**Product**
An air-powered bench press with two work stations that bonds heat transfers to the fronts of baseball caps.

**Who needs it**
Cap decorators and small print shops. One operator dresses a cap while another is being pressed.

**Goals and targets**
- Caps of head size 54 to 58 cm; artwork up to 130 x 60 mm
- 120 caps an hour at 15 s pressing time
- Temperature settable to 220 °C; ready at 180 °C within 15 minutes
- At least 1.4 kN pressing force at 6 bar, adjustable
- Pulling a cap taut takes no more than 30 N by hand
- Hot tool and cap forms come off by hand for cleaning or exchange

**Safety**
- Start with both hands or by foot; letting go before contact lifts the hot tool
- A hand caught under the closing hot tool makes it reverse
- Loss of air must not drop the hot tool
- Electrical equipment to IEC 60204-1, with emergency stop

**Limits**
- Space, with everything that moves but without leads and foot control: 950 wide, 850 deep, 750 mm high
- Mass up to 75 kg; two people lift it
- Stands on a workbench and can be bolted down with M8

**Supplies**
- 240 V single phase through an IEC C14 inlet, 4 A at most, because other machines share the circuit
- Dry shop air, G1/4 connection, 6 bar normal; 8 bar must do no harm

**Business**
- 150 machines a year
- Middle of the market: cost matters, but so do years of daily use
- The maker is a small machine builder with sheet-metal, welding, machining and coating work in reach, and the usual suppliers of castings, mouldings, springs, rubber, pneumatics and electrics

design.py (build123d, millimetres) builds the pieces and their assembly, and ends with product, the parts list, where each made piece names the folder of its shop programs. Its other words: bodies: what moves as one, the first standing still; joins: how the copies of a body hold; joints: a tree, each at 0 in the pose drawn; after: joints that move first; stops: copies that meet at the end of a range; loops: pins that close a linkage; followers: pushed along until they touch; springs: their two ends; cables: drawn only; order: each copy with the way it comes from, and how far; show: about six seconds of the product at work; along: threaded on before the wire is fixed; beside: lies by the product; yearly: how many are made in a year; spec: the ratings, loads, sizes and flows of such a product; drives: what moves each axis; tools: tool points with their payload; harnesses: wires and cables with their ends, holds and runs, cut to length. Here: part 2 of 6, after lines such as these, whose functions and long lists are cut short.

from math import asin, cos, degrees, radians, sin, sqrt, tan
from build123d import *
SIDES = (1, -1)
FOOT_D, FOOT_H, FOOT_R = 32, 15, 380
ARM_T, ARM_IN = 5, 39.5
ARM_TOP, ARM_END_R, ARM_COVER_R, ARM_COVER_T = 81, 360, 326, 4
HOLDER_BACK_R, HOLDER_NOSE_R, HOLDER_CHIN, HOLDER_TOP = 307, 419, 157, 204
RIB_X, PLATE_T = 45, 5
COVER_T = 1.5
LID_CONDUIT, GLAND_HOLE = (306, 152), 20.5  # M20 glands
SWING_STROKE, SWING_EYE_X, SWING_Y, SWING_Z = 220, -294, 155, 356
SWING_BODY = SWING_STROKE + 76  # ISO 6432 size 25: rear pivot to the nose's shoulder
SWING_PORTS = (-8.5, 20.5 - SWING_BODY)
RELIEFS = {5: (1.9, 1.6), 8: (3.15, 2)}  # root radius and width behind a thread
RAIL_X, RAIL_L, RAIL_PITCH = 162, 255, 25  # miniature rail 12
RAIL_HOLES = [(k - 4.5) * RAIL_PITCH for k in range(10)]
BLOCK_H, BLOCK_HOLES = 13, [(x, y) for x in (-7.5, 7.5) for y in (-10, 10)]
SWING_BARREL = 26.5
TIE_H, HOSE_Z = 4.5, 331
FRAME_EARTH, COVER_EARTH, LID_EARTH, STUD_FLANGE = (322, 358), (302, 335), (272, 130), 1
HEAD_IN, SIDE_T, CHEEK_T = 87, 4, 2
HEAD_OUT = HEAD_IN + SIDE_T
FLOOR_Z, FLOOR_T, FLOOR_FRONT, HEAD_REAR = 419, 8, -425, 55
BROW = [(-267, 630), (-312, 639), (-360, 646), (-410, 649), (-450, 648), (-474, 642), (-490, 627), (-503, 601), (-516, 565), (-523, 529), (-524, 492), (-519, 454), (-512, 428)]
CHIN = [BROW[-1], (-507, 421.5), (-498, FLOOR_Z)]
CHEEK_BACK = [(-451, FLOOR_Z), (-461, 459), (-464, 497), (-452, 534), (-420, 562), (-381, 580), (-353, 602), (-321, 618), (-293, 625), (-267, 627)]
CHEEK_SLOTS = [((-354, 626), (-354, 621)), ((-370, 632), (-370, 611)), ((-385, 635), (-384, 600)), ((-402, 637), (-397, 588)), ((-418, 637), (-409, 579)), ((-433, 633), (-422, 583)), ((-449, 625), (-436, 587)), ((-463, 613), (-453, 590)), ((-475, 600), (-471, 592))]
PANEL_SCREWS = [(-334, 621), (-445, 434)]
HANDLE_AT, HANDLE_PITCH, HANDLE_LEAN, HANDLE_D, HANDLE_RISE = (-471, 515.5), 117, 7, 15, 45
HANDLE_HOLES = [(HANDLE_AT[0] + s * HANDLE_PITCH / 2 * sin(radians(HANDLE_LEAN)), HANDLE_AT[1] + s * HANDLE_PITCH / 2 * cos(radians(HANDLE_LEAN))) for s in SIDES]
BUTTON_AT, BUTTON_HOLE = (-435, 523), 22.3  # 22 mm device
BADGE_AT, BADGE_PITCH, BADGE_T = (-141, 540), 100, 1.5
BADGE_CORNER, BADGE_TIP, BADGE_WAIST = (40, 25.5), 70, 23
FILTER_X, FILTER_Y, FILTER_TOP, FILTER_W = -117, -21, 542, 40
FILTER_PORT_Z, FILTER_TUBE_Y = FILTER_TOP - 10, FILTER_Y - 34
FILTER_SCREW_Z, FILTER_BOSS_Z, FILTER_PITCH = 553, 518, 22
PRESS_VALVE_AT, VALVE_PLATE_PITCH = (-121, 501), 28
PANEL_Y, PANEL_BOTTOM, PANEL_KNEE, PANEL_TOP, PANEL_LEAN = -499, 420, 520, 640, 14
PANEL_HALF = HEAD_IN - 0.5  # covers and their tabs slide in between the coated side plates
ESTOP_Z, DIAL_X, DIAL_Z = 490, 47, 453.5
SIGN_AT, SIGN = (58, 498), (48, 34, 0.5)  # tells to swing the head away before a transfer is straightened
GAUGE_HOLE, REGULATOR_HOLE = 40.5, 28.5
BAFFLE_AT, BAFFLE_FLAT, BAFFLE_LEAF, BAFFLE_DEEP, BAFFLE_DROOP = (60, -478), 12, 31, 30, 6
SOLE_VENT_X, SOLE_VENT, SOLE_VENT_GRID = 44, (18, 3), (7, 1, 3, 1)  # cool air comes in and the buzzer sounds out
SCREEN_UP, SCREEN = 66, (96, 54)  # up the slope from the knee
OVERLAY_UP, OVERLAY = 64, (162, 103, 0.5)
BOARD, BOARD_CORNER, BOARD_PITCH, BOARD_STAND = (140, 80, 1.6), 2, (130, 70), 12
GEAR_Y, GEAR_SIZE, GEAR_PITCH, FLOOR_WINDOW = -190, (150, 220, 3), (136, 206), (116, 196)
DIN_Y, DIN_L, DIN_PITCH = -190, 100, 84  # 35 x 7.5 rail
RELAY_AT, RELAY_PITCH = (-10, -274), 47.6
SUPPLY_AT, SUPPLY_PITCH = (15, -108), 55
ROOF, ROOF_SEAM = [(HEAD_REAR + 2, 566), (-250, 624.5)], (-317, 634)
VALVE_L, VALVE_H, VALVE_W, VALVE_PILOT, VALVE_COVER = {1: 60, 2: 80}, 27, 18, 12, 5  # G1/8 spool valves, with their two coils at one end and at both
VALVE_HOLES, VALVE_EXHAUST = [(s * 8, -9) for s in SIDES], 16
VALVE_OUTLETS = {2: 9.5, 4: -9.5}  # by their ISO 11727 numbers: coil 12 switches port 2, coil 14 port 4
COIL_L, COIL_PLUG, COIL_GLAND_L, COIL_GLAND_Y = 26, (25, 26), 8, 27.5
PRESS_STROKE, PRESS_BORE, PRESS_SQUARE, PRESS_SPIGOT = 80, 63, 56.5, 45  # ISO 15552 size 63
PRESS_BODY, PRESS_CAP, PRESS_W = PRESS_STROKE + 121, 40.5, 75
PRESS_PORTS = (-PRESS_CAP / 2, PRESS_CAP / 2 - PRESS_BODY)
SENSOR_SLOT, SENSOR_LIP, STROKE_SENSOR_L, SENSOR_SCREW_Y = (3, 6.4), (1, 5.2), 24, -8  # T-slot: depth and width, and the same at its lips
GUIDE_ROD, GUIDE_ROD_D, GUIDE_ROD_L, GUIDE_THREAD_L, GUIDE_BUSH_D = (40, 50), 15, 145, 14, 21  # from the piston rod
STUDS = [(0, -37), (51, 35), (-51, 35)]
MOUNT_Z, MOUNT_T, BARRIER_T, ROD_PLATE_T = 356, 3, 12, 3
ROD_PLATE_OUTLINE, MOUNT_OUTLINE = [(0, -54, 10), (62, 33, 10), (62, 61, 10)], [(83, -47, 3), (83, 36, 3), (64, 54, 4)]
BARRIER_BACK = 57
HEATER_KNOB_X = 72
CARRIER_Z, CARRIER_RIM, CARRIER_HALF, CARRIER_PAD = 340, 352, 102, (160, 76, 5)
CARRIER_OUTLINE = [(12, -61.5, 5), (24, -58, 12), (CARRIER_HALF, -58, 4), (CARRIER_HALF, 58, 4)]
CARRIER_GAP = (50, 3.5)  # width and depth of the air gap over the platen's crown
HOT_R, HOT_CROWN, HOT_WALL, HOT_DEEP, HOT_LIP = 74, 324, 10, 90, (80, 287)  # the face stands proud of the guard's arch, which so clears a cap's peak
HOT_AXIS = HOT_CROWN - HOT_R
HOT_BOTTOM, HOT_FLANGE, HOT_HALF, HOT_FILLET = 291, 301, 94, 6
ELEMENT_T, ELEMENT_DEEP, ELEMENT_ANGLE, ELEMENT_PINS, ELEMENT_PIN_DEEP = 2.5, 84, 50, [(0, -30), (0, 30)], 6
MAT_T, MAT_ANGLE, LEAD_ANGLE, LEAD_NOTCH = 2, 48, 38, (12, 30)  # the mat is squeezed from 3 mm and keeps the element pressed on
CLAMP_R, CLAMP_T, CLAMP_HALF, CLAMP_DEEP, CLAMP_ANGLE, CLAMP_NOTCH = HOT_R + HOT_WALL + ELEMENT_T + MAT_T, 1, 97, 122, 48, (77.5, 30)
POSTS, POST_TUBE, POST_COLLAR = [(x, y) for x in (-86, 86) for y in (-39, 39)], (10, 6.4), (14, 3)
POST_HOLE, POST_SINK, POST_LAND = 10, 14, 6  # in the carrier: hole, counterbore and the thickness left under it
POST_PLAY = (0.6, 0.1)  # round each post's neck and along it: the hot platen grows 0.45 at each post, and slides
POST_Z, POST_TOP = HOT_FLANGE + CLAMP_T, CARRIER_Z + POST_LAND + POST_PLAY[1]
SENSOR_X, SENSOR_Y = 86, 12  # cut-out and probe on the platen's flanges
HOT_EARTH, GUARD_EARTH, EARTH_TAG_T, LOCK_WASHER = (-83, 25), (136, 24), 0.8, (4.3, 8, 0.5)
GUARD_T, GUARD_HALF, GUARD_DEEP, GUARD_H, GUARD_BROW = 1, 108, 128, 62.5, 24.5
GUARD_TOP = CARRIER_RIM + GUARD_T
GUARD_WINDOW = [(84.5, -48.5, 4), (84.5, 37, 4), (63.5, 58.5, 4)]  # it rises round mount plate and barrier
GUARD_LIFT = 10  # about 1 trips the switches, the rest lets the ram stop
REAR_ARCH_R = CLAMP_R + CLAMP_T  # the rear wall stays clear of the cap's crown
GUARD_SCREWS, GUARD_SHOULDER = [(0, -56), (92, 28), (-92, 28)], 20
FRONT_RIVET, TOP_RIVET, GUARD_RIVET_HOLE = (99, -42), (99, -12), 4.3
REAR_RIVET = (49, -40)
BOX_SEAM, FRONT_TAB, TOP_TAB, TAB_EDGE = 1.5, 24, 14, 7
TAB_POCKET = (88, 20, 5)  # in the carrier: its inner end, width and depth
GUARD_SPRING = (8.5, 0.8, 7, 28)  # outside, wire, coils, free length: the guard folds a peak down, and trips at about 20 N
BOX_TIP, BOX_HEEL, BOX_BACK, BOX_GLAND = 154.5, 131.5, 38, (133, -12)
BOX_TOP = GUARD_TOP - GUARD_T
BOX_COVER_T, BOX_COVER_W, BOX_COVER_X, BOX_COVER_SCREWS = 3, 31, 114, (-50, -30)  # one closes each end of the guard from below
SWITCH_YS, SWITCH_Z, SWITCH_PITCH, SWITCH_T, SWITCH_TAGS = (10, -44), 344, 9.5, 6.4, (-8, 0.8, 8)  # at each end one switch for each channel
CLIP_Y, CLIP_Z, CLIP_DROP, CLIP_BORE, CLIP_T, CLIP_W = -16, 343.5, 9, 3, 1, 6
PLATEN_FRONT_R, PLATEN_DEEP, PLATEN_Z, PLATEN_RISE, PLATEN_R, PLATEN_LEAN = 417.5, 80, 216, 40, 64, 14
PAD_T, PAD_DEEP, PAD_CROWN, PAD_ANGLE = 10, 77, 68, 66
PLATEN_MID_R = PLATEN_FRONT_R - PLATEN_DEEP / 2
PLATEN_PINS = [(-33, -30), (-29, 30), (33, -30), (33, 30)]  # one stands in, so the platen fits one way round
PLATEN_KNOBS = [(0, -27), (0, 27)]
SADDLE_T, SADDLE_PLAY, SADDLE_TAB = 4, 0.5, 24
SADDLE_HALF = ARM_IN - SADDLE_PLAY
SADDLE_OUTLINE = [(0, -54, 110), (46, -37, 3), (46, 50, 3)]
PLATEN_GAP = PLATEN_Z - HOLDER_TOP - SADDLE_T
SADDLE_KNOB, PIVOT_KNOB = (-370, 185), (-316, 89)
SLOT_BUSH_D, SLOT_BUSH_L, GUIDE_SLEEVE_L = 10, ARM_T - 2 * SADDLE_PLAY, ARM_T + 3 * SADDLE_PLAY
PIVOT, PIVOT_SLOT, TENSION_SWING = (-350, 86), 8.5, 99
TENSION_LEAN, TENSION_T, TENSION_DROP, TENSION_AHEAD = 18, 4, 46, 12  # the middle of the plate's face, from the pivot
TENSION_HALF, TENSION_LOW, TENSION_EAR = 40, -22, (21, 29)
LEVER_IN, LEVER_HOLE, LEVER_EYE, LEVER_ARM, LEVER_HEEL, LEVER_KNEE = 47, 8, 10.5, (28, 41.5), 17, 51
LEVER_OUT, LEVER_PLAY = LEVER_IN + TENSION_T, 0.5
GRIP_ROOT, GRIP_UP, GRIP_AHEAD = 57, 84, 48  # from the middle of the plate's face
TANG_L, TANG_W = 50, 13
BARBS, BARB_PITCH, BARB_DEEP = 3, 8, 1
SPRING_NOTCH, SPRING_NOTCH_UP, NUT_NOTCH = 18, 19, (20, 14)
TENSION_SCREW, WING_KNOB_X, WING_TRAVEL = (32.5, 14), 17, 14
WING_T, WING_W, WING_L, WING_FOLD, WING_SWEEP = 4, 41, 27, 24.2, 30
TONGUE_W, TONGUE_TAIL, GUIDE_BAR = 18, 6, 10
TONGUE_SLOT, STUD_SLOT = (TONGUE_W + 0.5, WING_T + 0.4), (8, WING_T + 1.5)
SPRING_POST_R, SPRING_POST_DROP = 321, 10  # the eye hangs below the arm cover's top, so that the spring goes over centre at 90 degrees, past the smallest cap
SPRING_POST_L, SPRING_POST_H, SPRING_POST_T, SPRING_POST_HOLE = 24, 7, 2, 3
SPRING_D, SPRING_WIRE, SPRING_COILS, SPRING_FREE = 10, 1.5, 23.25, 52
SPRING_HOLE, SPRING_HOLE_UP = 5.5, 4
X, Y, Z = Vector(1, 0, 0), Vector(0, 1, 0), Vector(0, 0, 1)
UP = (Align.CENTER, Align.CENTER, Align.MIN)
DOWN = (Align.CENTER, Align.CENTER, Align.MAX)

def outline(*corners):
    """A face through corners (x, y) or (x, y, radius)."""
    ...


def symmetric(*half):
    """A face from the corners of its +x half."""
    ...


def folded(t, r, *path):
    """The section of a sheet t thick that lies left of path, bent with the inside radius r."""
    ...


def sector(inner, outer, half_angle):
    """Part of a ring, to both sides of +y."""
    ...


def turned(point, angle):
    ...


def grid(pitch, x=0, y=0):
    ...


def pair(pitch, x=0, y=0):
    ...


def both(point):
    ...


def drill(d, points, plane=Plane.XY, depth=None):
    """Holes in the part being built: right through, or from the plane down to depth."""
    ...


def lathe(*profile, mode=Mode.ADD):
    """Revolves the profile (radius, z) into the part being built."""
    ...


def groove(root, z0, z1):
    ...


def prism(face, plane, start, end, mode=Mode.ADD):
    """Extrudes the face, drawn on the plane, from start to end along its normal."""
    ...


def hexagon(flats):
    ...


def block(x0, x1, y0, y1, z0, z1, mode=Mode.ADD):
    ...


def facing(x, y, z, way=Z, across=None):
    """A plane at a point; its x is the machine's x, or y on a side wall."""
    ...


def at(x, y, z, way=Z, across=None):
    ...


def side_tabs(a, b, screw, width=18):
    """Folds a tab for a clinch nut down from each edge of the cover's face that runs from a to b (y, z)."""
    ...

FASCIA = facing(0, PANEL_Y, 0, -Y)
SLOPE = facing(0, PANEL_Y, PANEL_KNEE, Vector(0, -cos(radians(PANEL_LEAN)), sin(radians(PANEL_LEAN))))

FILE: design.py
def make_front_panel():
    brow = PANEL_Y + (PANEL_TOP - PANEL_KNEE) * tan(radians(PANEL_LEAN))
    path = [(ROOF_SEAM[0] - 1, ROOF_SEAM[1] + 0.5), (brow, PANEL_TOP), (PANEL_Y, PANEL_KNEE), (PANEL_Y, PANEL_BOTTOM), (FLOOR_FRONT - 1, PANEL_BOTTOM)]
    with BuildPart() as panel:
        prism(folded(COVER_T, COVER_T, *path), Plane.YZ, -PANEL_HALF, PANEL_HALF)
        side_tabs(path[0], path[1], PANEL_SCREWS[0])
        side_tabs(path[3], path[4], PANEL_SCREWS[1])
        drill(BUTTON_HOLE, [(0, ESTOP_Z)], FASCIA, COVER_T)
        drill(GAUGE_HOLE, [(-DIAL_X, DIAL_Z)], FASCIA, COVER_T)
        drill(REGULATOR_HOLE, [(DIAL_X, DIAL_Z)], FASCIA, COVER_T)
        drill(STANDOFFS[3], grid(BOARD_PITCH, 0, SCREEN_UP), SLOPE, COVER_T)
        with BuildSketch(SLOPE):
            with Locations((0, SCREEN_UP)):
                RectangleRounded(SCREEN[0] + 3, SCREEN[1] + 3, 1)
        extrude(amount=-COVER_T, mode=Mode.SUBTRACT)
        with BuildSketch(facing(SOLE_VENT_X, BAFFLE_AT[1], PANEL_BOTTOM)):
            with GridLocations(*SOLE_VENT_GRID):
                SlotOverall(*SOLE_VENT, rotation=90)
        extrude(amount=COVER_T, mode=Mode.SUBTRACT)
    return panel.part


def make_vent_baffle():  # screens the panel's vents from the heater
    with BuildPart() as baffle:
        prism(folded(COVER_T, COVER_T, (BAFFLE_FLAT, 0), (0, 0), turned((-BAFFLE_LEAF, 0), BAFFLE_DROOP)), Plane.XZ, -BAFFLE_DEEP / 2, BAFFLE_DEEP / 2)
    return baffle.part


def make_overlay():
    with BuildPart() as foil:
        Box(*OVERLAY, align=UP)
        with Locations((0, SCREEN_UP - OVERLAY_UP)):
            Box(*SCREEN, 2, mode=Mode.SUBTRACT)
    return foil.part


def make_head_sign():
    with BuildPart() as sign:
        with BuildSketch():
            RectangleRounded(*SIGN[:2], 2)
        extrude(amount=SIGN[2])
    return sign.part


def make_cheek():
    with BuildPart() as cheek:
        with BuildSketch():
            with BuildLine():
                Spline(*BROW)
                ThreePointArc(*CHIN)
                Line(CHIN[-1], CHEEK_BACK[0])
                Spline(*CHEEK_BACK)
                Line(CHEEK_BACK[-1], BROW[0])
            make_face()
            for a, b in CHEEK_SLOTS:
                SlotCenterPoint(((a[0] + b[0]) / 2, (a[1] + b[1]) / 2), a, 3, mode=Mode.SUBTRACT)
        extrude(amount=CHEEK_T)
        drill(6.6, HANDLE_HOLES)
        drill(5.5, PANEL_SCREWS[:1])
    return cheek.part


def make_badge():
    with BuildPart() as badge:
        with BuildSketch():
            with BuildLine():
                for s in SIDES:
                    x, y = (s * size for size in BADGE_CORNER)
                    ThreePointArc((x, -y), (s * BADGE_TIP, 0), (x, y))
                    ThreePointArc((x, y), (0, s * BADGE_WAIST), (-x, y))
            make_face()
        extrude(amount=BADGE_T)
        drill(3.3, pair(BADGE_PITCH))
    return badge.part


def make_filter_bracket():
    stand = FILTER_X + FILTER_W / 2 + HEAD_OUT
    low = FILTER_BOSS_Z - FILTER_SCREW_Z
    with BuildPart() as bracket:
        prism(folded(COVER_T, COVER_T, (stand + COVER_T, low - 6), (stand + COVER_T, -24), (0, -14), (0, 7)), Plane.XZ, -18, 18)
        drill(4.5, pair(FILTER_PITCH) + pair(FILTER_PITCH, 0, low), Plane.YZ)
    return bracket.part


def make_valve_plate():  # comes out with the press valve
    rim = 6
    with BuildPart() as plate:
        extrude(symmetric((VALVE_PLATE_PITCH / 2 + rim, VALVE_HOLES[0][1] - rim, 3), (VALVE_PLATE_PITCH / 2 + rim, rim, 3)), PLATE_T)
        drill(4, pair(VALVE_PLATE_PITCH))  # M4
        drill(3, VALVE_HOLES)  # M3
    return plate.part


DEVICE_SCREWS = pair(DIN_PITCH, 0, DIN_Y) + pair(RELAY_PITCH, *RELAY_AT)


def make_gear_plate():
    with BuildPart() as plate:
        with BuildSketch():
            RectangleRounded(*GEAR_SIZE[:2], 4)
        extrude(amount=GEAR_SIZE[2])
        drill(4.5, grid(GEAR_PITCH))
        drill(CLINCH_NUTS[4][0], [(x, y - GEAR_Y) for x, y in DEVICE_SCREWS])
        drill(3.4, pair(SUPPLY_PITCH, SUPPLY_AT[0], SUPPLY_AT[1] - GEAR_Y))
    return plate.part


def make_control_board():
    with BuildPart() as board:
        with BuildSketch():
            RectangleRounded(*BOARD[:2], BOARD_CORNER)
        extrude(amount=BOARD[2])
        drill(3.2, grid(BOARD_PITCH))
    return board.part


# Heater


def make_rod_plate():
    with BuildPart() as plate:
        extrude(symmetric(*ROD_PLATE_OUTLINE), ROD_PLATE_T)
        drill(16.5, [(0, 0)])
        drill(6.6, STUDS)
        drill(8.5, [GUIDE_ROD])
    return plate.part


def make_heat_barrier():
    with BuildPart() as plate:
        with BuildSketch():
            add(symmetric(*[(x, min(y, BARRIER_BACK), r) for x, y, r in ROD_PLATE_OUTLINE]))
            SlotCenterPoint((GUIDE_ROD[0], BARRIER_BACK), GUIDE_ROD, 17, mode=Mode.SUBTRACT)
        extrude(amount=BARRIER_T)
        drill(30, [(0, 0)])  # room for the rod's nut
        drill(6.6, STUDS)
    return plate.part


def make_mount_plate():
    with BuildPart() as plate:
        with BuildSketch():
            add(symmetric(*MOUNT_OUTLINE))
            for s in SIDES:
                SlotCenterPoint((s * HEATER_KNOB_X, MOUNT_OUTLINE[0][1]), (s * HEATER_KNOB_X, 0), 6.6, mode=Mode.SUBTRACT)  # the heater slides off to the front
        extrude(amount=MOUNT_T)
        drill(6, STUDS)
        drill(20, [(0, 0)])
    return plate.part


def make_guide_rod():
    r = GUIDE_ROD_D / 2 - 0.02
    with BuildPart() as rod:
        lathe((0, -GUIDE_THREAD_L), (3.3, -GUIDE_THREAD_L), (4, 0.7 - GUIDE_THREAD_L), (4, 0), (r, 0), (r, GUIDE_ROD_L - 2), (r - 1, GUIDE_ROD_L), (0, GUIDE_ROD_L))  # M8 below
        groove(RELIEFS[8][0], -RELIEFS[8][1], 0)
        for s in SIDES:
            block(-8, 8, s * 6.5, s * 9, 0, 11, Mode.SUBTRACT)  # spanner flats
    return rod.part


def make_heater_carrier():
    rim, top = CARRIER_RIM - CARRIER_Z, MOUNT_Z - CARRIER_Z
    with BuildPart() as carrier:
        extrude(symmetric(*CARRIER_OUTLINE), rim)
        with BuildSketch():
            RectangleRounded(*CARRIER_PAD)
        extrude(amount=top)
        Box(CARRIER_GAP[0], GUARD_DEEP, CARRIER_GAP[1], align=UP, mode=Mode.SUBTRACT)
        drill(POST_HOLE, POSTS)
        drill(POST_SINK, POSTS, Plane.XY.offset(rim), rim - POST_LAND)
        drill(6, both((HEATER_KNOB_X, 0)))  # M6
        drill(5, GUARD_SCREWS)  # M5
        for s in SIDES:
            for y in SWITCH_YS:
                drill(2, pair(SWITCH_PITCH), facing(s * CARRIER_HALF, y, SWITCH_Z - CARRIER_Z, X * s), 9)  # M2
            drill(3, [(0, 0)], facing(s * CARRIER_HALF, CLIP_Y, CLIP_Z - CARRIER_Z, X * s), 9)  # M3
            with BuildSketch(Plane.XY.offset(rim)):
                SlotCenterPoint((s * CARRIER_HALF, TOP_RIVET[1]), (s * (TAB_POCKET[0] + TAB_POCKET[1] / 2), TOP_RIVET[1]), TAB_POCKET[1])
            extrude(amount=-TAB_POCKET[2], mode=Mode.SUBTRACT)  # room for a guard box's tab and rivet
    return carrier.part


def make_heated_platen():
    lip, low, flange = (z - HOT_AXIS for z in (HOT_LIP[1], HOT_BOTTOM, HOT_FLANGE))
    with BuildPart() as platen:
        with BuildSketch(Plane.XZ) as section:
            add(sector(HOT_R, HOT_R + HOT_WALL, 58))
            add(symmetric((HOT_LIP[0], lip), (HOT_LIP[0], low), (HOT_HALF, low), (HOT_HALF, flange)))
            Circle(HOT_R, mode=Mode.SUBTRACT)
            for height, r in ((lip, 2), (flange, HOT_FILLET)):
                fillet([v for v in section.vertices() if abs(v.Y - height) < 0.01 and abs(v.X) < HOT_R], r)
        extrude(amount=HOT_DEEP / 2, both=True)
        drill(6, POSTS)  # M6
        drill(3, [(-SENSOR_X, -SENSOR_Y), *both((SENSOR_X, SENSOR_Y))])  # M3
        drill(4, [HOT_EARTH])  # M4
        drill(3.1, ELEMENT_PINS, Plane.XY.offset(HOT_R + HOT_WALL), ELEMENT_PIN_DEEP)
    return platen.part


def lead_notch():
    """Cuts the way out for the element's leads."""
    prism(outline((0, 0), turned((0, 2 * CLAMP_R), LEAD_ANGLE), (-2 * CLAMP_R, 0)), Plane.XZ, *LEAD_NOTCH, Mode.SUBTRACT)


def make_clamp_sheet():  # also keeps fingers out between platen and guard
    flange, slope, bend = HOT_FLANGE - HOT_AXIS, radians(CLAMP_ANGLE), 2

    def skin(up):
        apex = (CLAMP_R + up) / cos(slope)
        half = [(CLAMP_HALF, flange + up), ((apex - flange - up) / tan(slope), flange + up, bend + CLAMP_T - up)]
        return [*half, (0, apex, CLAMP_R + up), *[(-x, *rest) for x, *rest in half[::-1]]]

    with BuildPart() as sheet:
        prism(outline(*skin(0), *skin(CLAMP_T)[::-1]), Plane.XZ, -CLAMP_DEEP / 2, CLAMP_DEEP / 2)
        for s in SIDES:
            block(s * CLAMP_NOTCH[0], s * CLAMP_HALF, -CLAMP_NOTCH[1], CLAMP_NOTCH[1], flange, CLAMP_R, Mode.SUBTRACT)  # room for cut-out and probe
        lead_notch()
        drill(6.6, POSTS)
    return sheet.part


def make_heater_post():  # its screw clamps it to the platen; its collar bears on the carrier
    shank, collar, neck = POST_TUBE[0] / 2, POST_COLLAR[0] / 2, POST_HOLE / 2 - POST_PLAY[0]
    seat, top = CARRIER_Z - POST_Z, POST_TOP - POST_Z
    with BuildPart() as post:
        lathe((0, 0), (shank - 0.2, 0), (shank, 0.2), (shank, seat - POST_COLLAR[1]), (collar, seat - POST_COLLAR[1]), (collar, seat), (neck, seat), (neck, top - 0.1), (neck - 0.1, top), (0, top))
        drill(POST_TUBE[1], [(0, 0)])
    return post.part


def make_guard():
    half = GUARD_DEEP / 2
    with BuildPart() as guard:
        prism(folded(GUARD_T, GUARD_T, (half, -GUARD_H), (half, 0), (-half, 0), (-half, -GUARD_H)), Plane.YZ, -GUARD_HALF, GUARD_HALF)
        drill(2 * HOT_R, [(0, -GUARD_BROW - HOT_R)], Plane.XZ.offset(half), GUARD_T)
        drill(2 * REAR_ARCH_R, [(0, HOT_AXIS - GUARD_TOP)], Plane.XZ.offset(GUARD_T - half), GUARD_T)
        fillet([e for e in guard.edges().filter_by(Axis.Y).group_by(Axis.Z)[0] if abs(e.center().X) < REAR_ARCH_R], 8)
        for s in SIDES:  # flaps close the ends behind the boxes
            block(s * (GUARD_HALF - 4), s * GUARD_HALF, half - 4, half, -GUARD_H, 0, Mode.SUBTRACT)
            flap = [(s * GUARD_HALF, BOX_BACK + 1), (s * GUARD_HALF, half), (s * (GUARD_HALF - 6), half)]
            prism(folded(GUARD_T, GUARD_T, *flap[::s]), Plane.XY, -GUARD_H, -4)
        prism(symmetric(*GUARD_WINDOW), Plane.XY, -GUARD_T, 0, Mode.SUBTRACT)
        drill(6.8, GUARD_SCREWS)
        drill(GUARD_RIVET_HOLE, both(FRONT_RIVET), Plane.XZ.offset(half), GUARD_T)
        drill(GUARD_RIVET_HOLE, both(TOP_RIVET))
        drill(GUARD_RIVET_HOLE, [REAR_RIVET], Plane.YZ)
    return guard.part


def make_right_guard_box():
    t, front, top, seam = GUARD_T, GUARD_T - GUARD_DEEP / 2, BOX_TOP - GUARD_TOP, GUARD_HALF + BOX_SEAM
    with BuildPart() as box:
        prism(folded(t, t, (BOX_BACK, -GUARD_H), (BOX_BACK, top), (front, top), (front, -GUARD_H)), Plane.YZ, seam, BOX_TIP)
        prism(outline((BOX_HEEL, -GUARD_H), (BOX_TIP, -GUARD_H), (BOX_TIP, top)), Plane.XZ, -BOX_BACK, -front, Mode.SUBTRACT)
        block(BOX_TIP - 3.5, BOX_TIP, front, BOX_BACK, top - 3, top, Mode.SUBTRACT)  # corner reliefs
        prism(folded(t, t, (BOX_HEEL + 0.2, 0.5 - GUARD_H), (BOX_TIP, top), (BOX_TIP - 8, top)), Plane.XZ, 2 * t - BOX_BACK, -front - 2 * t)
        for (x, y), wide, wall in ((FRONT_RIVET, FRONT_TAB, Plane.XZ.offset(-front)), (TOP_RIVET, TOP_TAB, Plane.XY.offset(top))):  # tabs inside the guard
            prism(outline((seam, y - wide / 2), (seam, y + wide / 2), (x - TAB_EDGE, y + wide / 2, 5), (x - TAB_EDGE, y - wide / 2, 5)), wall, -t, 0)
            drill(GUARD_RIVET_HOLE, [(x, y)], wall, t)
        block(seam, seam + 2, BOX_BACK - 3, BOX_BACK, -GUARD_H, top, Mode.SUBTRACT)
        prism(folded(t, t, (GUARD_HALF, REAR_RIVET[0] + TAB_EDGE), (GUARD_HALF, BOX_BACK - t), (seam + 2, BOX_BACK - t)), Plane.XY, -GUARD_H, top - 4)  # flange on the guard's flap
        drill(GUARD_RIVET_HOLE, [REAR_RIVET], Plane.YZ)
        drill(GLAND_HOLE, [BOX_GLAND], Plane.XY.offset(top), t)
        drill(3.4, [(BOX_COVER_X, z) for z in BOX_COVER_SCREWS], Plane.XZ.offset(t - BOX_BACK), t)
    return box.part


def make_left_guard_box():
    with BuildPart() as box:
        add(make_right_guard_box())
        mirror(about=Plane.YZ, mode=Mode.REPLACE)
    return box.part


def make_terminal_cover():  # its flange ends the guard's lift under the carrier
    back, top = BOX_BACK - GUARD_T, CARRIER_Z - GUARD_LIFT - GUARD_TOP
    with BuildPart() as cover:
        prism(folded(BOX_COVER_T, BOX_COVER_T + 1, (3 - GUARD_DEEP / 2, -GUARD_H), (back, -GUARD_H), (back, top)), Plane.YZ, -BOX_COVER_W / 2, BOX_COVER_W / 2)
        drill(3, [(0, z) for z in BOX_COVER_SCREWS], Plane.XZ)  # M3
    return cover.part


def coil(outer, wire, length):  # the room that the turns fill
    with BuildPart() as spring:
        Cylinder(outer / 2, length, align=UP)
        drill(outer - 2 * wire, [(0, 0)])
    return spring.part


def make_guard_spring():
    return coil(*GUARD_SPRING[:2], GUARD_SHOULDER - GUARD_T)


# Stations


def make_lower_platen():
    half = PLATEN_DEEP / 2
    with BuildPart() as platen:
        with BuildSketch(Plane.XZ):
            with Locations((0, PLATEN_RISE - PLATEN_R)):
                Circle(PLATEN_R)
            Rectangle(2 * PLATEN_R, PLATEN_R, align=(Align.CENTER, Align.MIN), mode=Mode.INTERSECT)
        extrude(amount=half, both=True)
        prism(outline((half, 0), (half, PLATEN_R), (half - PLATEN_R * tan(radians(PLATEN_LEAN)), PLATEN_R)), Plane.YZ, -PLATEN_R, PLATEN_R, Mode.SUBTRACT)  # leans into the cap's crown
        drill(5, PLATEN_PINS, Plane.XY.offset(14), 14)  # M5
        drill(6, PLATEN_KNOBS, facing(0, 0, 0, -Z), 20)  # M6
    return platen.part


def make_pad():  # cut from flat sheet and bonded round the platen
    low, high = PLATEN_R * cos(radians(PAD_ANGLE)), PLATEN_R + 1
    with BuildPart() as bed:
        prism(sector(PLATEN_R - 1, PLATEN_R, 80), Plane.XZ, -PLATEN_DEEP, 0)
        prism(outline((0, low), (PAD_DEEP, low, 9), (PAD_CROWN, high), (0, high)), Plane.YZ, -PLATEN_R, PLATEN_R, Mode.INTERSECT)  # the rear edge follows the platen's lean
    with BuildPart() as pad:
        thicken(bed.faces().sort_by(SortBy.AREA)[-1], PAD_T)
    return pad.part


def make_saddle():
    tab_y, tab_z, out, half = SADDLE_KNOB[0] + PLATEN_MID_R, SADDLE_KNOB[1] - HOLDER_TOP, SADDLE_HALF, SADDLE_TAB / 2
    with BuildPart() as saddle:
        extrude(symmetric(*SADDLE_OUTLINE), SADDLE_T)
        for s in SIDES:
            block(s * (out - 10), s * (out + 10), tab_y - half - SADDLE_T, tab_y + half + SADDLE_T, 0, SADDLE_T, Mode.SUBTRACT)  # bend reliefs
        prism(folded(SADDLE_T, SADDLE_T, (out, tab_z - 10), (out, SADDLE_T), (-out, SADDLE_T), (-out, tab_z - 10)), Plane.XZ, -tab_y - half, -tab_y + half)
        drill(CLINCH_NUTS[6][0], [(tab_y, tab_z)], Plane.YZ)
        drill(5.5, PLATEN_PINS)
        drill(6.6, PLATEN_KNOBS)
    return saddle.part


def saddle_bush(length):
    with BuildPart() as bush:
        Cylinder(SLOT_BUSH_D / 2, length, align=UP)
        chamfer(bush.edges().group_by(Axis.Z)[-1], 0.3)
        drill(6.1, [(0, 0)])
    return bush.part


def make_slot_bush():  # shorter than the arm plate is thick, so the outer knob clamps the plate to the saddle
    return saddle_bush(SLOT_BUSH_L)


def make_guide_sleeve():  # the inner knob tightens on it and leaves the arm plate free
    return saddle_bush(GUIDE_SLEEVE_L)


def make_platen_pin():
    root, width = RELIEFS[5]
    with BuildPart() as pin:
        lathe((0, -5.5), (1.8, -5.5), (2.5, -4.5), (2.5, PLATEN_GAP + 7.4), (1.9, PLATEN_GAP + 8), (0, PLATEN_GAP + 8))  # M5 above
        groove(root, PLATEN_GAP, PLATEN_GAP + width)
        extrude(hexagon(FLATS[5]), PLATEN_GAP)
    return pin.part


def make_tension_plate():
    t, (ear, top), (rear, front), notch = TENSION_T, TENSION_EAR, LEVER_ARM, SPRING_NOTCH / 2 + 6
    low, high, tang = GRIP_UP - TANG_W / 2, GRIP_UP + TANG_W / 2, GRIP_AHEAD + t / 2
    under, over, tail = TENSION_DROP - LEVER_EYE, TENSION_DROP + LEVER_EYE, -TENSION_AHEAD - LEVER_HOLE
    lever = outline((ear, t), (ear, LEVER_HEEL, 14), (LEVER_KNEE, front, 4), (high, front), (high, rear + 7, 2), (high - 7, rear, 2), (over, rear, 9), (over, tail, 7), (under, tail, 7), (under, t))
    with BuildPart() as plate:
        with BuildSketch():
            add(symmetric((TENSION_HALF, TENSION_LOW, 1), (TENSION_HALF, top), (notch, top), (0, top - notch)))
            with Locations((0, SPRING_NOTCH_UP)):
                Circle(SPRING_NOTCH / 2, mode=Mode.SUBTRACT)
            with Locations((0, TENSION_LOW)):
                SlotOverall(2 * NUT_NOTCH[1], NUT_NOTCH[0], rotation=90, mode=Mode.SUBTRACT)  # clears the foot's nut
            with Locations(*both((WING_KNOB_X + WING_TRAVEL / 2, 0))):
                SlotOverall(WING_TRAVEL + 4, 4.5, mode=Mode.SUBTRACT)
        extrude(amount=-t)
        drill(SPRING_HOLE, [(0, SPRING_HOLE_UP)])
        drill(4.5, grid((2 * TENSION_SCREW[0], 2 * TENSION_SCREW[1])))
        for s in SIDES:  # each lever is cranked round its pivot knob, and ends in a tang for the grip
            x = s * LEVER_IN
            prism(folded(t, t, *[(x, 2 * t), (x, 0), (s * TENSION_HALF, 0)][::s]), Plane.XZ, -top, -ear)
            prism(lever, Plane.YZ, x, s * LEVER_OUT)
            prism(folded(t, t, *[(x + s * TANG_L, tang), (x, tang), (x, front)][::s]), Plane.XZ, -high, -low)
            for crest in [x + s * (TANG_L - BARB_PITCH * k) for k in range(1, BARBS + 1)]:  # barbs keep the grip on
                for edge, deep in ((low, BARB_DEEP), (high, -BARB_DEEP)):
                    prism(outline((crest, edge), (crest, edge + deep), (crest - s * BARB_PITCH / 2, edge)), Plane.XY, tang - t, tang, Mode.SUBTRACT)
        drill(LEVER_HOLE, [(TENSION_DROP, -TENSION_AHEAD)], Plane.YZ)  # H7, reamed in line
    return plate.part


def make_wing():
    leaf, half, tongue = Plane(Pos(WING_FOLD, 0) * Rot(0, -WING_SWEEP, 0)), WING_W / 2, TONGUE_W / 2
    tip, root = leaf.from_local_coords((WING_L / 2, 0)), WING_T * tan(radians(WING_SWEEP / 2))
    with BuildPart() as wing:
        extrude(outline((-TONGUE_TAIL, tongue, 3), (0, tongue), (0, -tongue), (-TONGUE_TAIL, -tongue, 3)), -WING_T)
        prism(folded(WING_T, WING_T, (tip.X, tip.Z), (WING_FOLD, 0), (0, 0)), Plane.XZ, -tongue, tongue)
        prism(outline((root, half), (WING_L, half, 20), (WING_L, -half, 20), (root, -half)), leaf, -WING_T, 0)
        drill(4, [(0, 0)])  # M4
    return wing.part


def make_wing_guide():
    with BuildPart() as guide:
        Box(GUIDE_BAR, 2 * TENSION_SCREW[1] + 8, GUIDE_BAR, align=DOWN)
        Box(GUIDE_BAR, *TONGUE_SLOT, align=DOWN, mode=Mode.SUBTRACT)
        Box(GUIDE_BAR, *STUD_SLOT, align=DOWN, mode=Mode.SUBTRACT)  # the tip of the knob's stud passes here
        drill(4, [(0, s * TENSION_SCREW[1]) for s in SIDES])  # M4
    return guide.part


def make_pivot_plate():
    knob = (PIVOT_KNOB[0] - PIVOT[0], PIVOT_KNOB[1] - PIVOT[1])
    low, face, tip = ARM_TOP - PIVOT[1], TENSION_T - TENSION_AHEAD, TENSION_EAR[0] + 1 - TENSION_DROP
    finger = [turned(p, -TENSION_LEAN) for p in ((face, -4, 4), (face, tip, 1), (0, tip, 3))]  # the spring holds the tension plate against it
    with BuildPart() as plate:
        extrude(outline(*finger, (10, low, 3), (knob[0] + 9, low, 1), (knob[0] + 9, knob[1] + 9, 4), (face, knob[1] + 9, 4)), SADDLE_T)
        drill(5.3, [(0, 0)])
        drill(CLINCH_NUTS[6][0], [knob])
    return plate.part


def make_pivot_bush():
    r, neck, collar, end = LEVER_HOLE / 2 - 0.04, ARM_T + LEVER_PLAY, LEVER_IN - LEVER_PLAY - ARM_IN, LEVER_OUT + LEVER_PLAY - ARM_IN
    with BuildPart() as bush:
        lathe((0, 0), (r - 0.2, 0), (r, 0.2), (r, neck), (6, neck), (6, collar), (r, collar), (r, end - 0.2), (r - 0.2, end), (0, end))
        drill(5.2, [(0, 0)])
    return bush.part


def make_spring_post():
    r = SPRING_POST_H / 2
    with BuildPart() as post:
        extrude(outline((-r, -r, r), (SPRING_POST_L, -r, 2), (SPRING_POST_L, SPRING_POST_DROP), (SPRING_POST_DROP, SPRING_POST_DROP), (r, r, 2), (-r, r, r)), SPRING_POST_T)
        drill(SPRING_POST_HOLE, [(0, 0)])
    return post.part


TENSION_AT = [p + offset for p, offset in zip(PIVOT, turned((-TENSION_AHEAD, -TENSION_DROP), -TENSION_LEAN))]
TENSION = facing(0, *TENSION_AT, Vector(0, -cos(radians(TENSION_LEAN)), sin(radians(TENSION_LEAN))))
HOOK_UP = SPRING_HOLE_UP + SPRING_HOLE / 2 + sqrt((SPRING_D / 2 - SPRING_WIRE) ** 2 - (TENSION_T / 2) ** 2)  # the hook bears on both rims of its hole
SPRING_HOOK, SPRING_EYE = TENSION.from_local_coords((0, HOOK_UP, -TENSION_T / 2)), Vector(0, -SPRING_POST_R, ARM_TOP - ARM_COVER_T - SPRING_POST_DROP)
SPRING_WAY = (SPRING_EYE - SPRING_HOOK).normalized()
SPRING_FROM, SPRING_TO = SPRING_HOOK - SPRING_WAY * ((SPRING_D - SPRING_WIRE) / 2), SPRING_EYE - SPRING_WAY * ((SPRING_POST_HOLE - SPRING_WIRE) / 2 - 0.2)  # the crowns of the hooks


def make_tension_spring():
    r, length = (SPRING_D - SPRING_WIRE) / 2, round((SPRING_TO - SPRING_FROM).length, 1)
    neck = 2 * r - SPRING_WIRE / 2
    with BuildPart() as hook:
        with BuildLine(Plane.XZ) as path:
            Line((r, 2 * r), (r, r))
            CenterArc((0, r), r, 0, -225)
        with BuildSketch(facing(r, 0, 2 * r)):
            Circle(SPRING_WIRE / 2 - 0.01)
        sweep(path=path.line)
        split(bisect_by=Plane.XY)  # the length counts to the middle of the hook's wire
    with BuildPart() as spring:
        with Locations((0, 0, neck)):
            add(coil(SPRING_D, SPRING_WIRE, length - 2 * neck))
        with Locations(Location(), at(0, 0, length, -Z, Y)):
            add(hook.part)
    return spring.part


# Standard parts
CAP_HEADS = {2: (3.8, 1.5), 3: (5.5, 2.5), 4: (7, 3), 5: (8.5, 4), 6: (10, 5), 8: (13, 6), 12: (18, 10)}  # head, key
BUTTON_HEADS = {3: (5.7, 1.65, 2), 4: (7.6, 2.2, 2.5), 5: (9.5, 2.75, 3), 6: (10.5, 3.3, 4)}  # head, height, key
FLATS = {4: 7, 5: 8, 6: 10, 8: 13, 10: 16, 12: 15, 16: 24, 20: 24}
ROLLER_D, ROLLER_SETS = 9.4, {40: (17, 13.856, 11.992, -131.026, 144.387), 50: (20, 15.996, 14.12, -127.99, 143.474)}  # rollers, raceway and roller angles, apex, apex to roller
WASHERS = {5: (5.3, 10, 1), 6: (6.4, 12, 1.6), 8: (8.4, 16, 1.6), 10: (10.5, 20, 2), 16: (17, 30, 3)}
HEX_HEADS, STANDOFFS = {6: 4, 8: 5.3}, {3: 4.2, 4: 7.1}  # height; outside
CLINCH_NUTS = {4: (5.4, 7.9, 2), 5: (6.4, 8.7, 2), 6: (8.7, 11, 4)}  # shank, outside, height


def make_cap_screw(d, length):
    head, key = CAP_HEADS[d]
    with BuildPart() as screw:
        lathe((0, -length), (d / 2, -length), (d / 2, 0), (head / 2, 0), (head / 2, 0.9 * d), (head / 2 - 0.1 * d, d), (0, d))
        prism(hexagon(key), Plane.XY, 0.45 * d, d, Mode.SUBTRACT)
    return screw.part


def make_set_screw(d, length):
    with BuildPart() as screw:
        lathe((0, -length), (0.38 * d, -length), (d / 2, 0.12 * d - length), (d / 2, 0), (0, 0))
        prism(hexagon(d / 2), Plane.XY, -0.4 * length, 0, Mode.SUBTRACT)
    return screw.part


def make_button_screw(d, length):
    head, high, key = BUTTON_HEADS[d]
    with BuildPart() as screw:
        lathe((0, -length), (d / 2, -length), (d / 2, 0), (head / 2, 0), (head / 2, 0.15 * high), (0.38 * head, 0.75 * high, 0.6 * d), (0.22 * head, high), (0, high))
        prism(hexagon(key), Plane.XY, 0.35 * high, high, Mode.SUBTRACT)
    return screw.part


def hex_body(flats, high):
    extrude(hexagon(flats), high)
    lathe((0, 0), (flats / 2, 0), (0.6 * flats, 0.06 * flats), (0.6 * flats, high - 0.06 * flats), (flats / 2, high), (0, high), mode=Mode.INTERSECT)


def make_hex_bolt(d, length):
    with BuildPart() as bolt:
        hex_body(FLATS[d], HEX_HEADS[d])
        Cylinder(d / 2, length, align=DOWN)
    return bolt.part


def make_nut(d, high, collar=0):
    with BuildPart() as nut:
        hex_body(FLATS[d], high)
        Cylinder(0.46 * FLATS[d], high + collar, align=UP)
        drill(d, [(0, 0)])
    return nut.part


def make_dome_nut(d):
    r = 0.475 * FLATS[d]
    with BuildPart() as nut:
        hex_body(FLATS[d], 0.8 * d)
        lathe((0, 1), (r, 1), (r, 2 * d, r - 0.25), (0, 2 * d))
        Cylinder(d / 2, 1.2 * d, align=UP, mode=Mode.SUBTRACT)
    return nut.part

def ring(bore, outside, high):
    with BuildPart() as part:
        Cylinder(outside / 2, high, align=UP)
        drill(bore, [(0, 0)])
    return part.part


def make_washer(d):
    return ring(*WASHERS[d])


def make_serrated_washer(bore, outside, high):
    with BuildPart() as washer:
        add(ring(bore, outside, high))
        with PolarLocations(outside / 2, 18):
            Box((outside - bore) / 2, high / 2, 3 * high, rotation=(45, 0, 0), mode=Mode.SUBTRACT)
    return washer.part


def make_shoulder_screw(d, length, thread, thread_l, head, head_h):
    with BuildPart() as screw:
        lathe((0, -thread_l), (thread / 2, -thread_l), (thread / 2, 0), (d / 2 - 0.015, 0), (d / 2 - 0.015, length), (head / 2, length), (head / 2, length + head_h, 0.5), (0, length + head_h))
        prism(hexagon(d / 2), Plane.XY, length + 2, length + head_h, Mode.SUBTRACT)
    return screw.part


def make_blind_rivet(d, grip):
    with BuildPart() as rivet:
        lathe((d / 5, -grip - 3), (d / 2, -grip - 3), (0.7 * d, -grip - 1), (0.7 * d, -grip), (d / 2, -grip), (d / 2, 0), (d, 0), (d, 0.3), (d / 2, 0.3 * d), (d / 5, 0.3 * d))
    return rivet.part


def make_clinch_nut(d):
    shank, outside, high = CLINCH_NUTS[d]
    with BuildPart() as nut:
        lathe((d / 2, -0.9), (shank / 2, -0.9), (shank / 2, 0), (outside / 2, 0), (outside / 2, high), (d / 2, high))
    return nut.part


def make_stud():
    with BuildPart() as stud:
        lathe((0, 0), (3, 0), (3, 24.4), (2.4, 25), (0, 25))
    return stud.part


def make_e_clip():
    with BuildPart() as clip:
        add(ring(6, 12, 0.7))
        block(0, 7, -2.6, 2.6, 0, 1, Mode.SUBTRACT)
    return clip.part


def make_link_bush():
    with BuildPart() as bush:
        lathe((4, -4.5), (4.54, -4.5), (5, -3.7), (5, 0), (7.5, 0), (7.5, 1, 0.2), (4.3, 1), (4, 0.7))
    return bush.part


def make_guide_bush():
    bore, r = GUIDE_ROD_D / 2, GUIDE_BUSH_D / 2
    with BuildPart() as bush:
        lathe((bore, -12), (r, -12), (r, 0), (r + 3, 0), (r + 3, 3), (bore, 3))
        rims = bush.edges().filter_by(GeomType.CIRCLE).group_by(Axis.Z)
        chamfer(rims[0] + rims[-1], 0.4)
    return bush.part


def make_bearing_cup(bore, outside, width, cone, cup):
    _, angle, _, apex, _ = ROLLER_SETS[bore]
    slope = tan(radians(angle))
    with BuildPart() as part:
        lathe((0.04 - apex * slope, 0), (outside / 2, 0, 1.5), (outside / 2, cup), (0.04 + (cup - apex) * slope, cup))
    return part.part


def make_bearing_cone(bore, outside, width, cone, cup):
    count, angle, lean, apex, reach = ROLLER_SETS[bore]
    taper, long = tan(radians(angle - lean)), 0.68 * cone
    low, high = width - 0.87 * cone, width - 0.19 * cone
    small, big = ((z - apex) * tan(radians(2 * lean - angle)) + 0.05 for z in (low, high))
    cage, flare, thin, rib = (bore + outside) / 4 + 0.2 * ROLLER_D, 0.41 * cone * tan(radians(lean)), 0.12 * ROLLER_D, 0.35 * ROLLER_D
    with BuildPart() as part:
        with Locations((0, 0, (low + high) / 2)):
            Cone(cage - flare, cage + flare, 0.82 * cone)
            Cone(cage - flare - thin, cage + flare - thin, 0.82 * cone, mode=Mode.SUBTRACT)
        with Locations(*[Rot(0, 0, 360 * k / count) * Pos(0, 0, apex) * Rot(0, lean, 0) * Pos(0, 0, reach) for k in range(count)]):
            Cone((reach - long / 2) * taper, (reach + long / 2) * taper, long)
        lathe((bore / 2, width - cone), (small + thin, width - cone), (small + thin, low), (small, low), (big, high), (big + rib, high), (big + rib, width), (bore / 2, width, 1.5))
    return part.part


def make_lock_nut():
    with BuildPart() as nut:
        lathe((20, 0), (26, 0), (29, 2), (29, 14), (20, 14))
        with PolarLocations(29, 4):
            Box(5, 6, 30, mode=Mode.SUBTRACT)
    return nut.part


def make_shaft_seal(shaft, bore, width):
    r, room = shaft / 2, (bore - shaft) / 2
    case = [(0.93, 0), (1, 0.1), (1, 0.9), (0.93, 1), (0.76, 1), (0.72, 0.95), (0.72, 0.28)]
    lip = [(0.3, 0.28), (0.25, 0.42), (0.3, 0.56), (0.4, 0.62), (0.4, 0.72), (0.3, 0.95), (0.23, 0.95), (0, 0.72), (0.2, 0.28), (0.22, 0)]
    with BuildPart() as seal:
        lathe(*[(r + a * room, b * width) for a, b in case], *[(r + a * width, b * width) for a, b in lip])
    return seal.part


def make_grease_nipple():
    with BuildPart() as nipple:
        extrude(hexagon(7), 3)
        lathe((1.25, -5.5), (3, -5.5), (3, 3), (2.45, 4.4), (2.45, 5.8), (3.25, 6.8), (3.25, 7.9), (1.6, 10.5), (0, 10.5), (0, 3), (1.25, 3))
    return nipple.part


def make_dowel(d, length):
    with BuildPart() as dowel:
        Cylinder(d / 2, length, align=UP)
        chamfer(dowel.edges().filter_by(GeomType.CIRCLE), d / 10)
    return dowel.part


def make_weld_stud(d, length):
    with BuildPart() as stud:
        lathe((0, 0), (d / 2 + 0.75, 0), (d / 2 + 0.75, STUD_FLANGE), (d / 2, STUD_FLANGE), (d / 2, length - 0.4), (d / 2 - 0.4, length), (0, length))
    return stud.part


def make_flange_nut():
    with BuildPart() as nut:
        hex_body(FLATS[4], 4.6)
        lathe((0, 0), (5, 0), (5, 0.8), (3.5, 1.5), (0, 1.5))
        drill(4, [(0, 0)])
    return nut.part


def make_tie_mount():
    with BuildPart() as mount:
        extrude(symmetric((9.5, -9.5, 1.5), (9.5, 9.5, 1.5)), 1.5)
        Box(9, 7, TIE_H, align=UP)
        block(-2.2, 2.2, -4, 4, 1.5, 3.2, Mode.SUBTRACT)  # the tie passes here, the bundle runs along x
    return mount.part


def make_wire_clip():
    r = CLIP_BORE / 2 + CLIP_T
    with BuildPart() as clip:
        extrude(symmetric((CLIP_W / 2, -CLIP_DROP), (CLIP_W / 2, CLIP_W / 2, 2)), CLIP_T)
        with Locations(at(0, -CLIP_DROP, r, X)):
            Cylinder(r, CLIP_W)
        drill(CLIP_BORE, [(-CLIP_DROP, r)], Plane.YZ)
        drill(3.2, [(0, 0)])
    return clip.part


def make_foot():
    with BuildPart() as foot:
        lathe((0, -FOOT_H), (FOOT_D / 2, -FOOT_H, 1), (FOOT_D / 2, -6, 10), (FOOT_D / 2 - 4, 0), (4, 0), (4, 14), (0, 14))
    return foot.part


def make_round_knob(stud):
    with BuildPart() as knob:
        lathe((0, -stud), (3, -stud), (3, 0), (12, 0), (15, 1.5), (15, 9, 1.5), (0, 9))
    return knob.part


def make_saddle_knob():
    with BuildPart() as knob:
        add(make_round_knob(16))
        lathe((3.8, 8.4), (4.5, 8.4), (4.5, 9), (3.8, 9), mode=Mode.SUBTRACT)
    return knob.part


def make_lobe_knob(stud):
    with BuildPart() as knob:
        lathe((0, -stud), (3, -stud), (3, 0), (7.5, 0), (8.5, 9, 2), (18.5, 13, 2), (18.5, 21, 1.5), (0, 21))
        drill(16, [turned((22.5, 0), 72 * k) for k in range(5)])
    return knob.part


def make_thumb_knob():
    with BuildPart() as knob:
        lathe((0, -8), (2, -8), (2, 0), (7.2, 0), (7.2, 4), (6, 8, 4.5), (0, 9))
        drill(1.6, [turned((7.4, 0), 30 * k) for k in range(12)])
    return knob.part


def make_grip():
    with BuildPart() as grip:
        prism(outline((0, -10.5), (68, -15.5, 9), (68, 15.5, 9), (0, 10.5)), Plane.XZ, -6, 6)
        fillet(grip.edges().filter_by(Plane.XZ), 2)
        Box(TANG_L + LEVER_IN - GRIP_ROOT, TENSION_T - 0.08, TANG_W - 0.08, align=(Align.MIN, Align.CENTER, Align.CENTER), mode=Mode.SUBTRACT)
    return grip.part


def make_handle():
    half = HANDLE_PITCH / 2
    with BuildPart() as handle:
        with BuildLine(Plane.YZ) as path:
            FilletPolyline((-half, 0), (-half, HANDLE_RISE), (half, HANDLE_RISE), (half, 0), radius=15)
        with BuildSketch():
            with Locations((0, -half)):
                Ellipse(HANDLE_D / 2 + 2, HANDLE_D / 2)
        sweep(path=path.line)
        drill(6, [(0, -half), (0, half)], facing(0, 0, 0, -Z), 13)
    return handle.part


# Air parts


def make_press_cylinder():
    with BuildPart() as body:
        for z, high, width in ((0, PRESS_CAP, PRESS_W), (0, PRESS_BODY, PRESS_W - 3), (PRESS_CAP - PRESS_BODY, PRESS_CAP, PRESS_W)):
            with BuildSketch(Plane.XY.offset(z)):
                RectangleRounded(width, width, 7.5)
            extrude(amount=-high)
        flank = PRESS_W / 2 - 1.5
        for s in SIDES:  # sensor slots, open at the top
            for outer, wide in ((flank - SENSOR_LIP[0], SENSOR_SLOT[1]), (PRESS_W / 2, SENSOR_LIP[1])):
                block(s * (flank - SENSOR_SLOT[0]), s * outer, -wide / 2, wide / 2, -PRESS_BODY, -PRESS_CAP, Mode.SUBTRACT)
        lathe((0, -PRESS_BODY - 4), (PRESS_SPIGOT / 2, -PRESS_BODY - 4), (PRESS_SPIGOT / 2, 12), (19.5, 12), (19.5, 27), (0, 27))
        drill(PRESS_BORE, [(0, 0)], Plane.XY.offset(-PRESS_CAP), PRESS_BODY - 2 * PRESS_CAP)
        drill(20.1, [(0, 0)], Plane.XY.offset(27), 27 + PRESS_CAP)
        for face in (Plane.XY, facing(0, 0, -PRESS_BODY, -Z)):
            drill(8, grid((PRESS_SQUARE, PRESS_SQUARE)), face, 16)
        drill(16.66, [(0, -z) for z in PRESS_PORTS], facing(0, PRESS_W / 2, 0, Y), 12.5)  # G3/8
        drill(7, [(20, -z) for z in PRESS_PORTS], facing(0, PRESS_W / 2, 0, Y), 3)  # cushion screws
    return body.part


def make_press_rod():
    back = PRESS_CAP - PRESS_BODY
    with BuildPart() as rod:
        lathe((0, back), (PRESS_BORE / 2 - 0.05, back), (PRESS_BORE / 2 - 0.05, -PRESS_CAP - PRESS_STROKE), (10, -PRESS_CAP - PRESS_STROKE), (10, 37), (8, 37), (8, 68), (7, 69), (0, 69))
        for s in SIDES:
            block(-10, 10, s * 8.5, s * 11, 30, 37, Mode.SUBTRACT)
    return rod.part


def make_swing_cylinder():
    back = 12 - SWING_BODY
    with BuildPart() as body:
        lathe((0, back), (15, back), (15, back + 17), (SWING_BARREL / 2, back + 17), (SWING_BARREL / 2, -17), (15, -17), (15, 0), (11, 0), (11, 22), (5.05, 22), (5.05, -17), (12.5, -17), (12.5, back + 17), (0, back + 17))
        prism(symmetric((11, back), (11, -SWING_BODY - 12, 10)), Plane.YZ, -8, 8)
        drill(8, [(0, -SWING_BODY)], Plane.YZ)
        drill(9.73, [(0, -z) for z in SWING_PORTS], facing(0, 15, 0, Y), 7)  # G1/8
        drill(4, [(0, z) for z in SWING_PORTS], facing(0, -15, 0, -Y), 2)  # cushion screws
    return body.part


def make_swing_rod():
    back = 29 - SWING_BODY
    with BuildPart() as rod:
        lathe((0, back), (12.45, back), (12.45, -17 - SWING_STROKE), (5, -17 - SWING_STROKE), (5, 49), (4, 50), (0, 50))
    return rod.part


def rail_section(play):
    return symmetric((6 + play, 0), (6 + play, 4 + play), (5 + play, 5), (6 + play, 6 - play), (6 + play, 8 + play))


def make_rail():
    with BuildPart() as rail:
        prism(rail_section(0), Plane.YZ, -RAIL_L / 2, RAIL_L / 2)
        with Locations(*[(x, 0, 8) for x in RAIL_HOLES]):
            CounterBoreHole(1.75, 3, 4.5)
    return rail.part


def make_rail_block():
    with BuildPart() as carriage:
        block(-17.3, 17.3, -13.5, 13.5, 3, BLOCK_H)
        prism(rail_section(0.03), Plane.YZ, -20, 20, Mode.SUBTRACT)
        drill(3, BLOCK_HOLES, Plane.XY.offset(BLOCK_H), 3.5)
    return carriage.part


def coil_end(ends):
    return VALVE_L[ends] / 2 + VALVE_PILOT + COIL_L


def make_valve(ends):
    half, tip, top = VALVE_L[ends] / 2, coil_end(ends), VALVE_H / 2 - 1
    abreast = 2 // ends
    wide = VALVE_W / abreast
    with BuildPart() as valve:
        Box(VALVE_L[ends], VALVE_H, VALVE_W, align=UP)
        block(-half - (VALVE_PILOT if ends > 1 else VALVE_COVER), half + VALVE_PILOT, 0.5 - VALVE_H / 2, VALVE_H / 2 - 0.5, 0.3, VALVE_W - 0.3)
        for s in SIDES[:ends]:
            for k in range(abreast):  # coil and its nut
                block(s * (tip - COIL_L), s * tip, top - COIL_L, top, k * wide + 0.2, (k + 1) * wide - 0.2)
                with Locations(at(s * tip, top - COIL_L / 2, (k + 0.5) * wide, X * s)):
                    Cylinder(wide / 3, 4, align=UP)
            block(s * (tip - COIL_PLUG[0]), s * tip, top, top + COIL_PLUG[1], 1, VALVE_W - 1)  # plug
            with Locations(at(s * tip, COIL_GLAND_Y, VALVE_W / 2, X * s)):
                Cylinder(6.5, COIL_GLAND_L, align=UP)  # cable gland
        drill(3.3, VALVE_HOLES)
        drill(9.73, [(x, 0) for x in VALVE_OUTLETS.values()], facing(0, VALVE_H / 2, VALVE_W / 2, Y), 8)  # G1/8 outlets
        drill(9.73, [(0, 0), *both((VALVE_EXHAUST, 0))], facing(0, -VALVE_H / 2, VALVE_W / 2, -Y), 8)  # G1/8 supply and exhausts
    return valve.part


def make_filter_head():
    half, port = FILTER_W / 2, FILTER_PORT_Z - FILTER_TOP
    with BuildPart() as head:
        Box(FILTER_W, FILTER_W, 33, align=DOWN)
        chamfer(head.edges().filter_by(Axis.Z), 5)
        block(-half - 4, -half, -7, 7, -33, -15)  # bowl latch
        for s in SIDES:  # each port face has a seam, and below it a clip's window between two grooves
            for x0, x1, z0, z1 in ((-15, 15, -20, -19.4), (-2, 2, -30, -25), (-13.5, -12.5, -33, -20), (12.5, 13.5, -33, -20)):
                block(x0, x1, s * (half - 0.6), s * half, z0, z1, Mode.SUBTRACT)
        for s in SIDES:
            drill(13.16, [(0, 0)], facing(0, s * half, port, Y * s), 12.5)  # G1/4
        drill(4, pair(FILTER_PITCH), facing(half, 0, FILTER_BOSS_Z - FILTER_TOP, X), 8)
        lathe((0, -33), (15, -33), (15, -28), (3, -28), (3, port + 3), (0, port + 3), mode=Mode.SUBTRACT)
        drill(6, [(0, 9)], Plane.XY.offset(port), 25)  # inlet to bowl
        drill(5, [(0, 0)], facing(0, -half, port, -Y), half)  # element to outlet
    return head.part


def make_filter_bowl():
    with BuildPart() as bowl:
        lathe((17.5, -33), (16, -100, 8), (7.5, -101.5), (7, -104), (4, -104), (4, -100.5), (13.7, -98, 6), (15, -38), (13, -35), (13, -28), (15, -28), (15, -33))
    return bowl.part


def make_filter_element():
    with BuildPart() as element:
        lathe((2.2, -21), (3, -21), (3, -28), (4, -28), (4, -34), (9, -34), (9, -49), (13, -52), (0, -52), (0, -49), (7, -49), (7, -36), (2.2, -36))
        for face in (Plane.XZ, Plane.YZ):
            drill(5, [(0, -42)], face)  # the porous wall
    return element.part
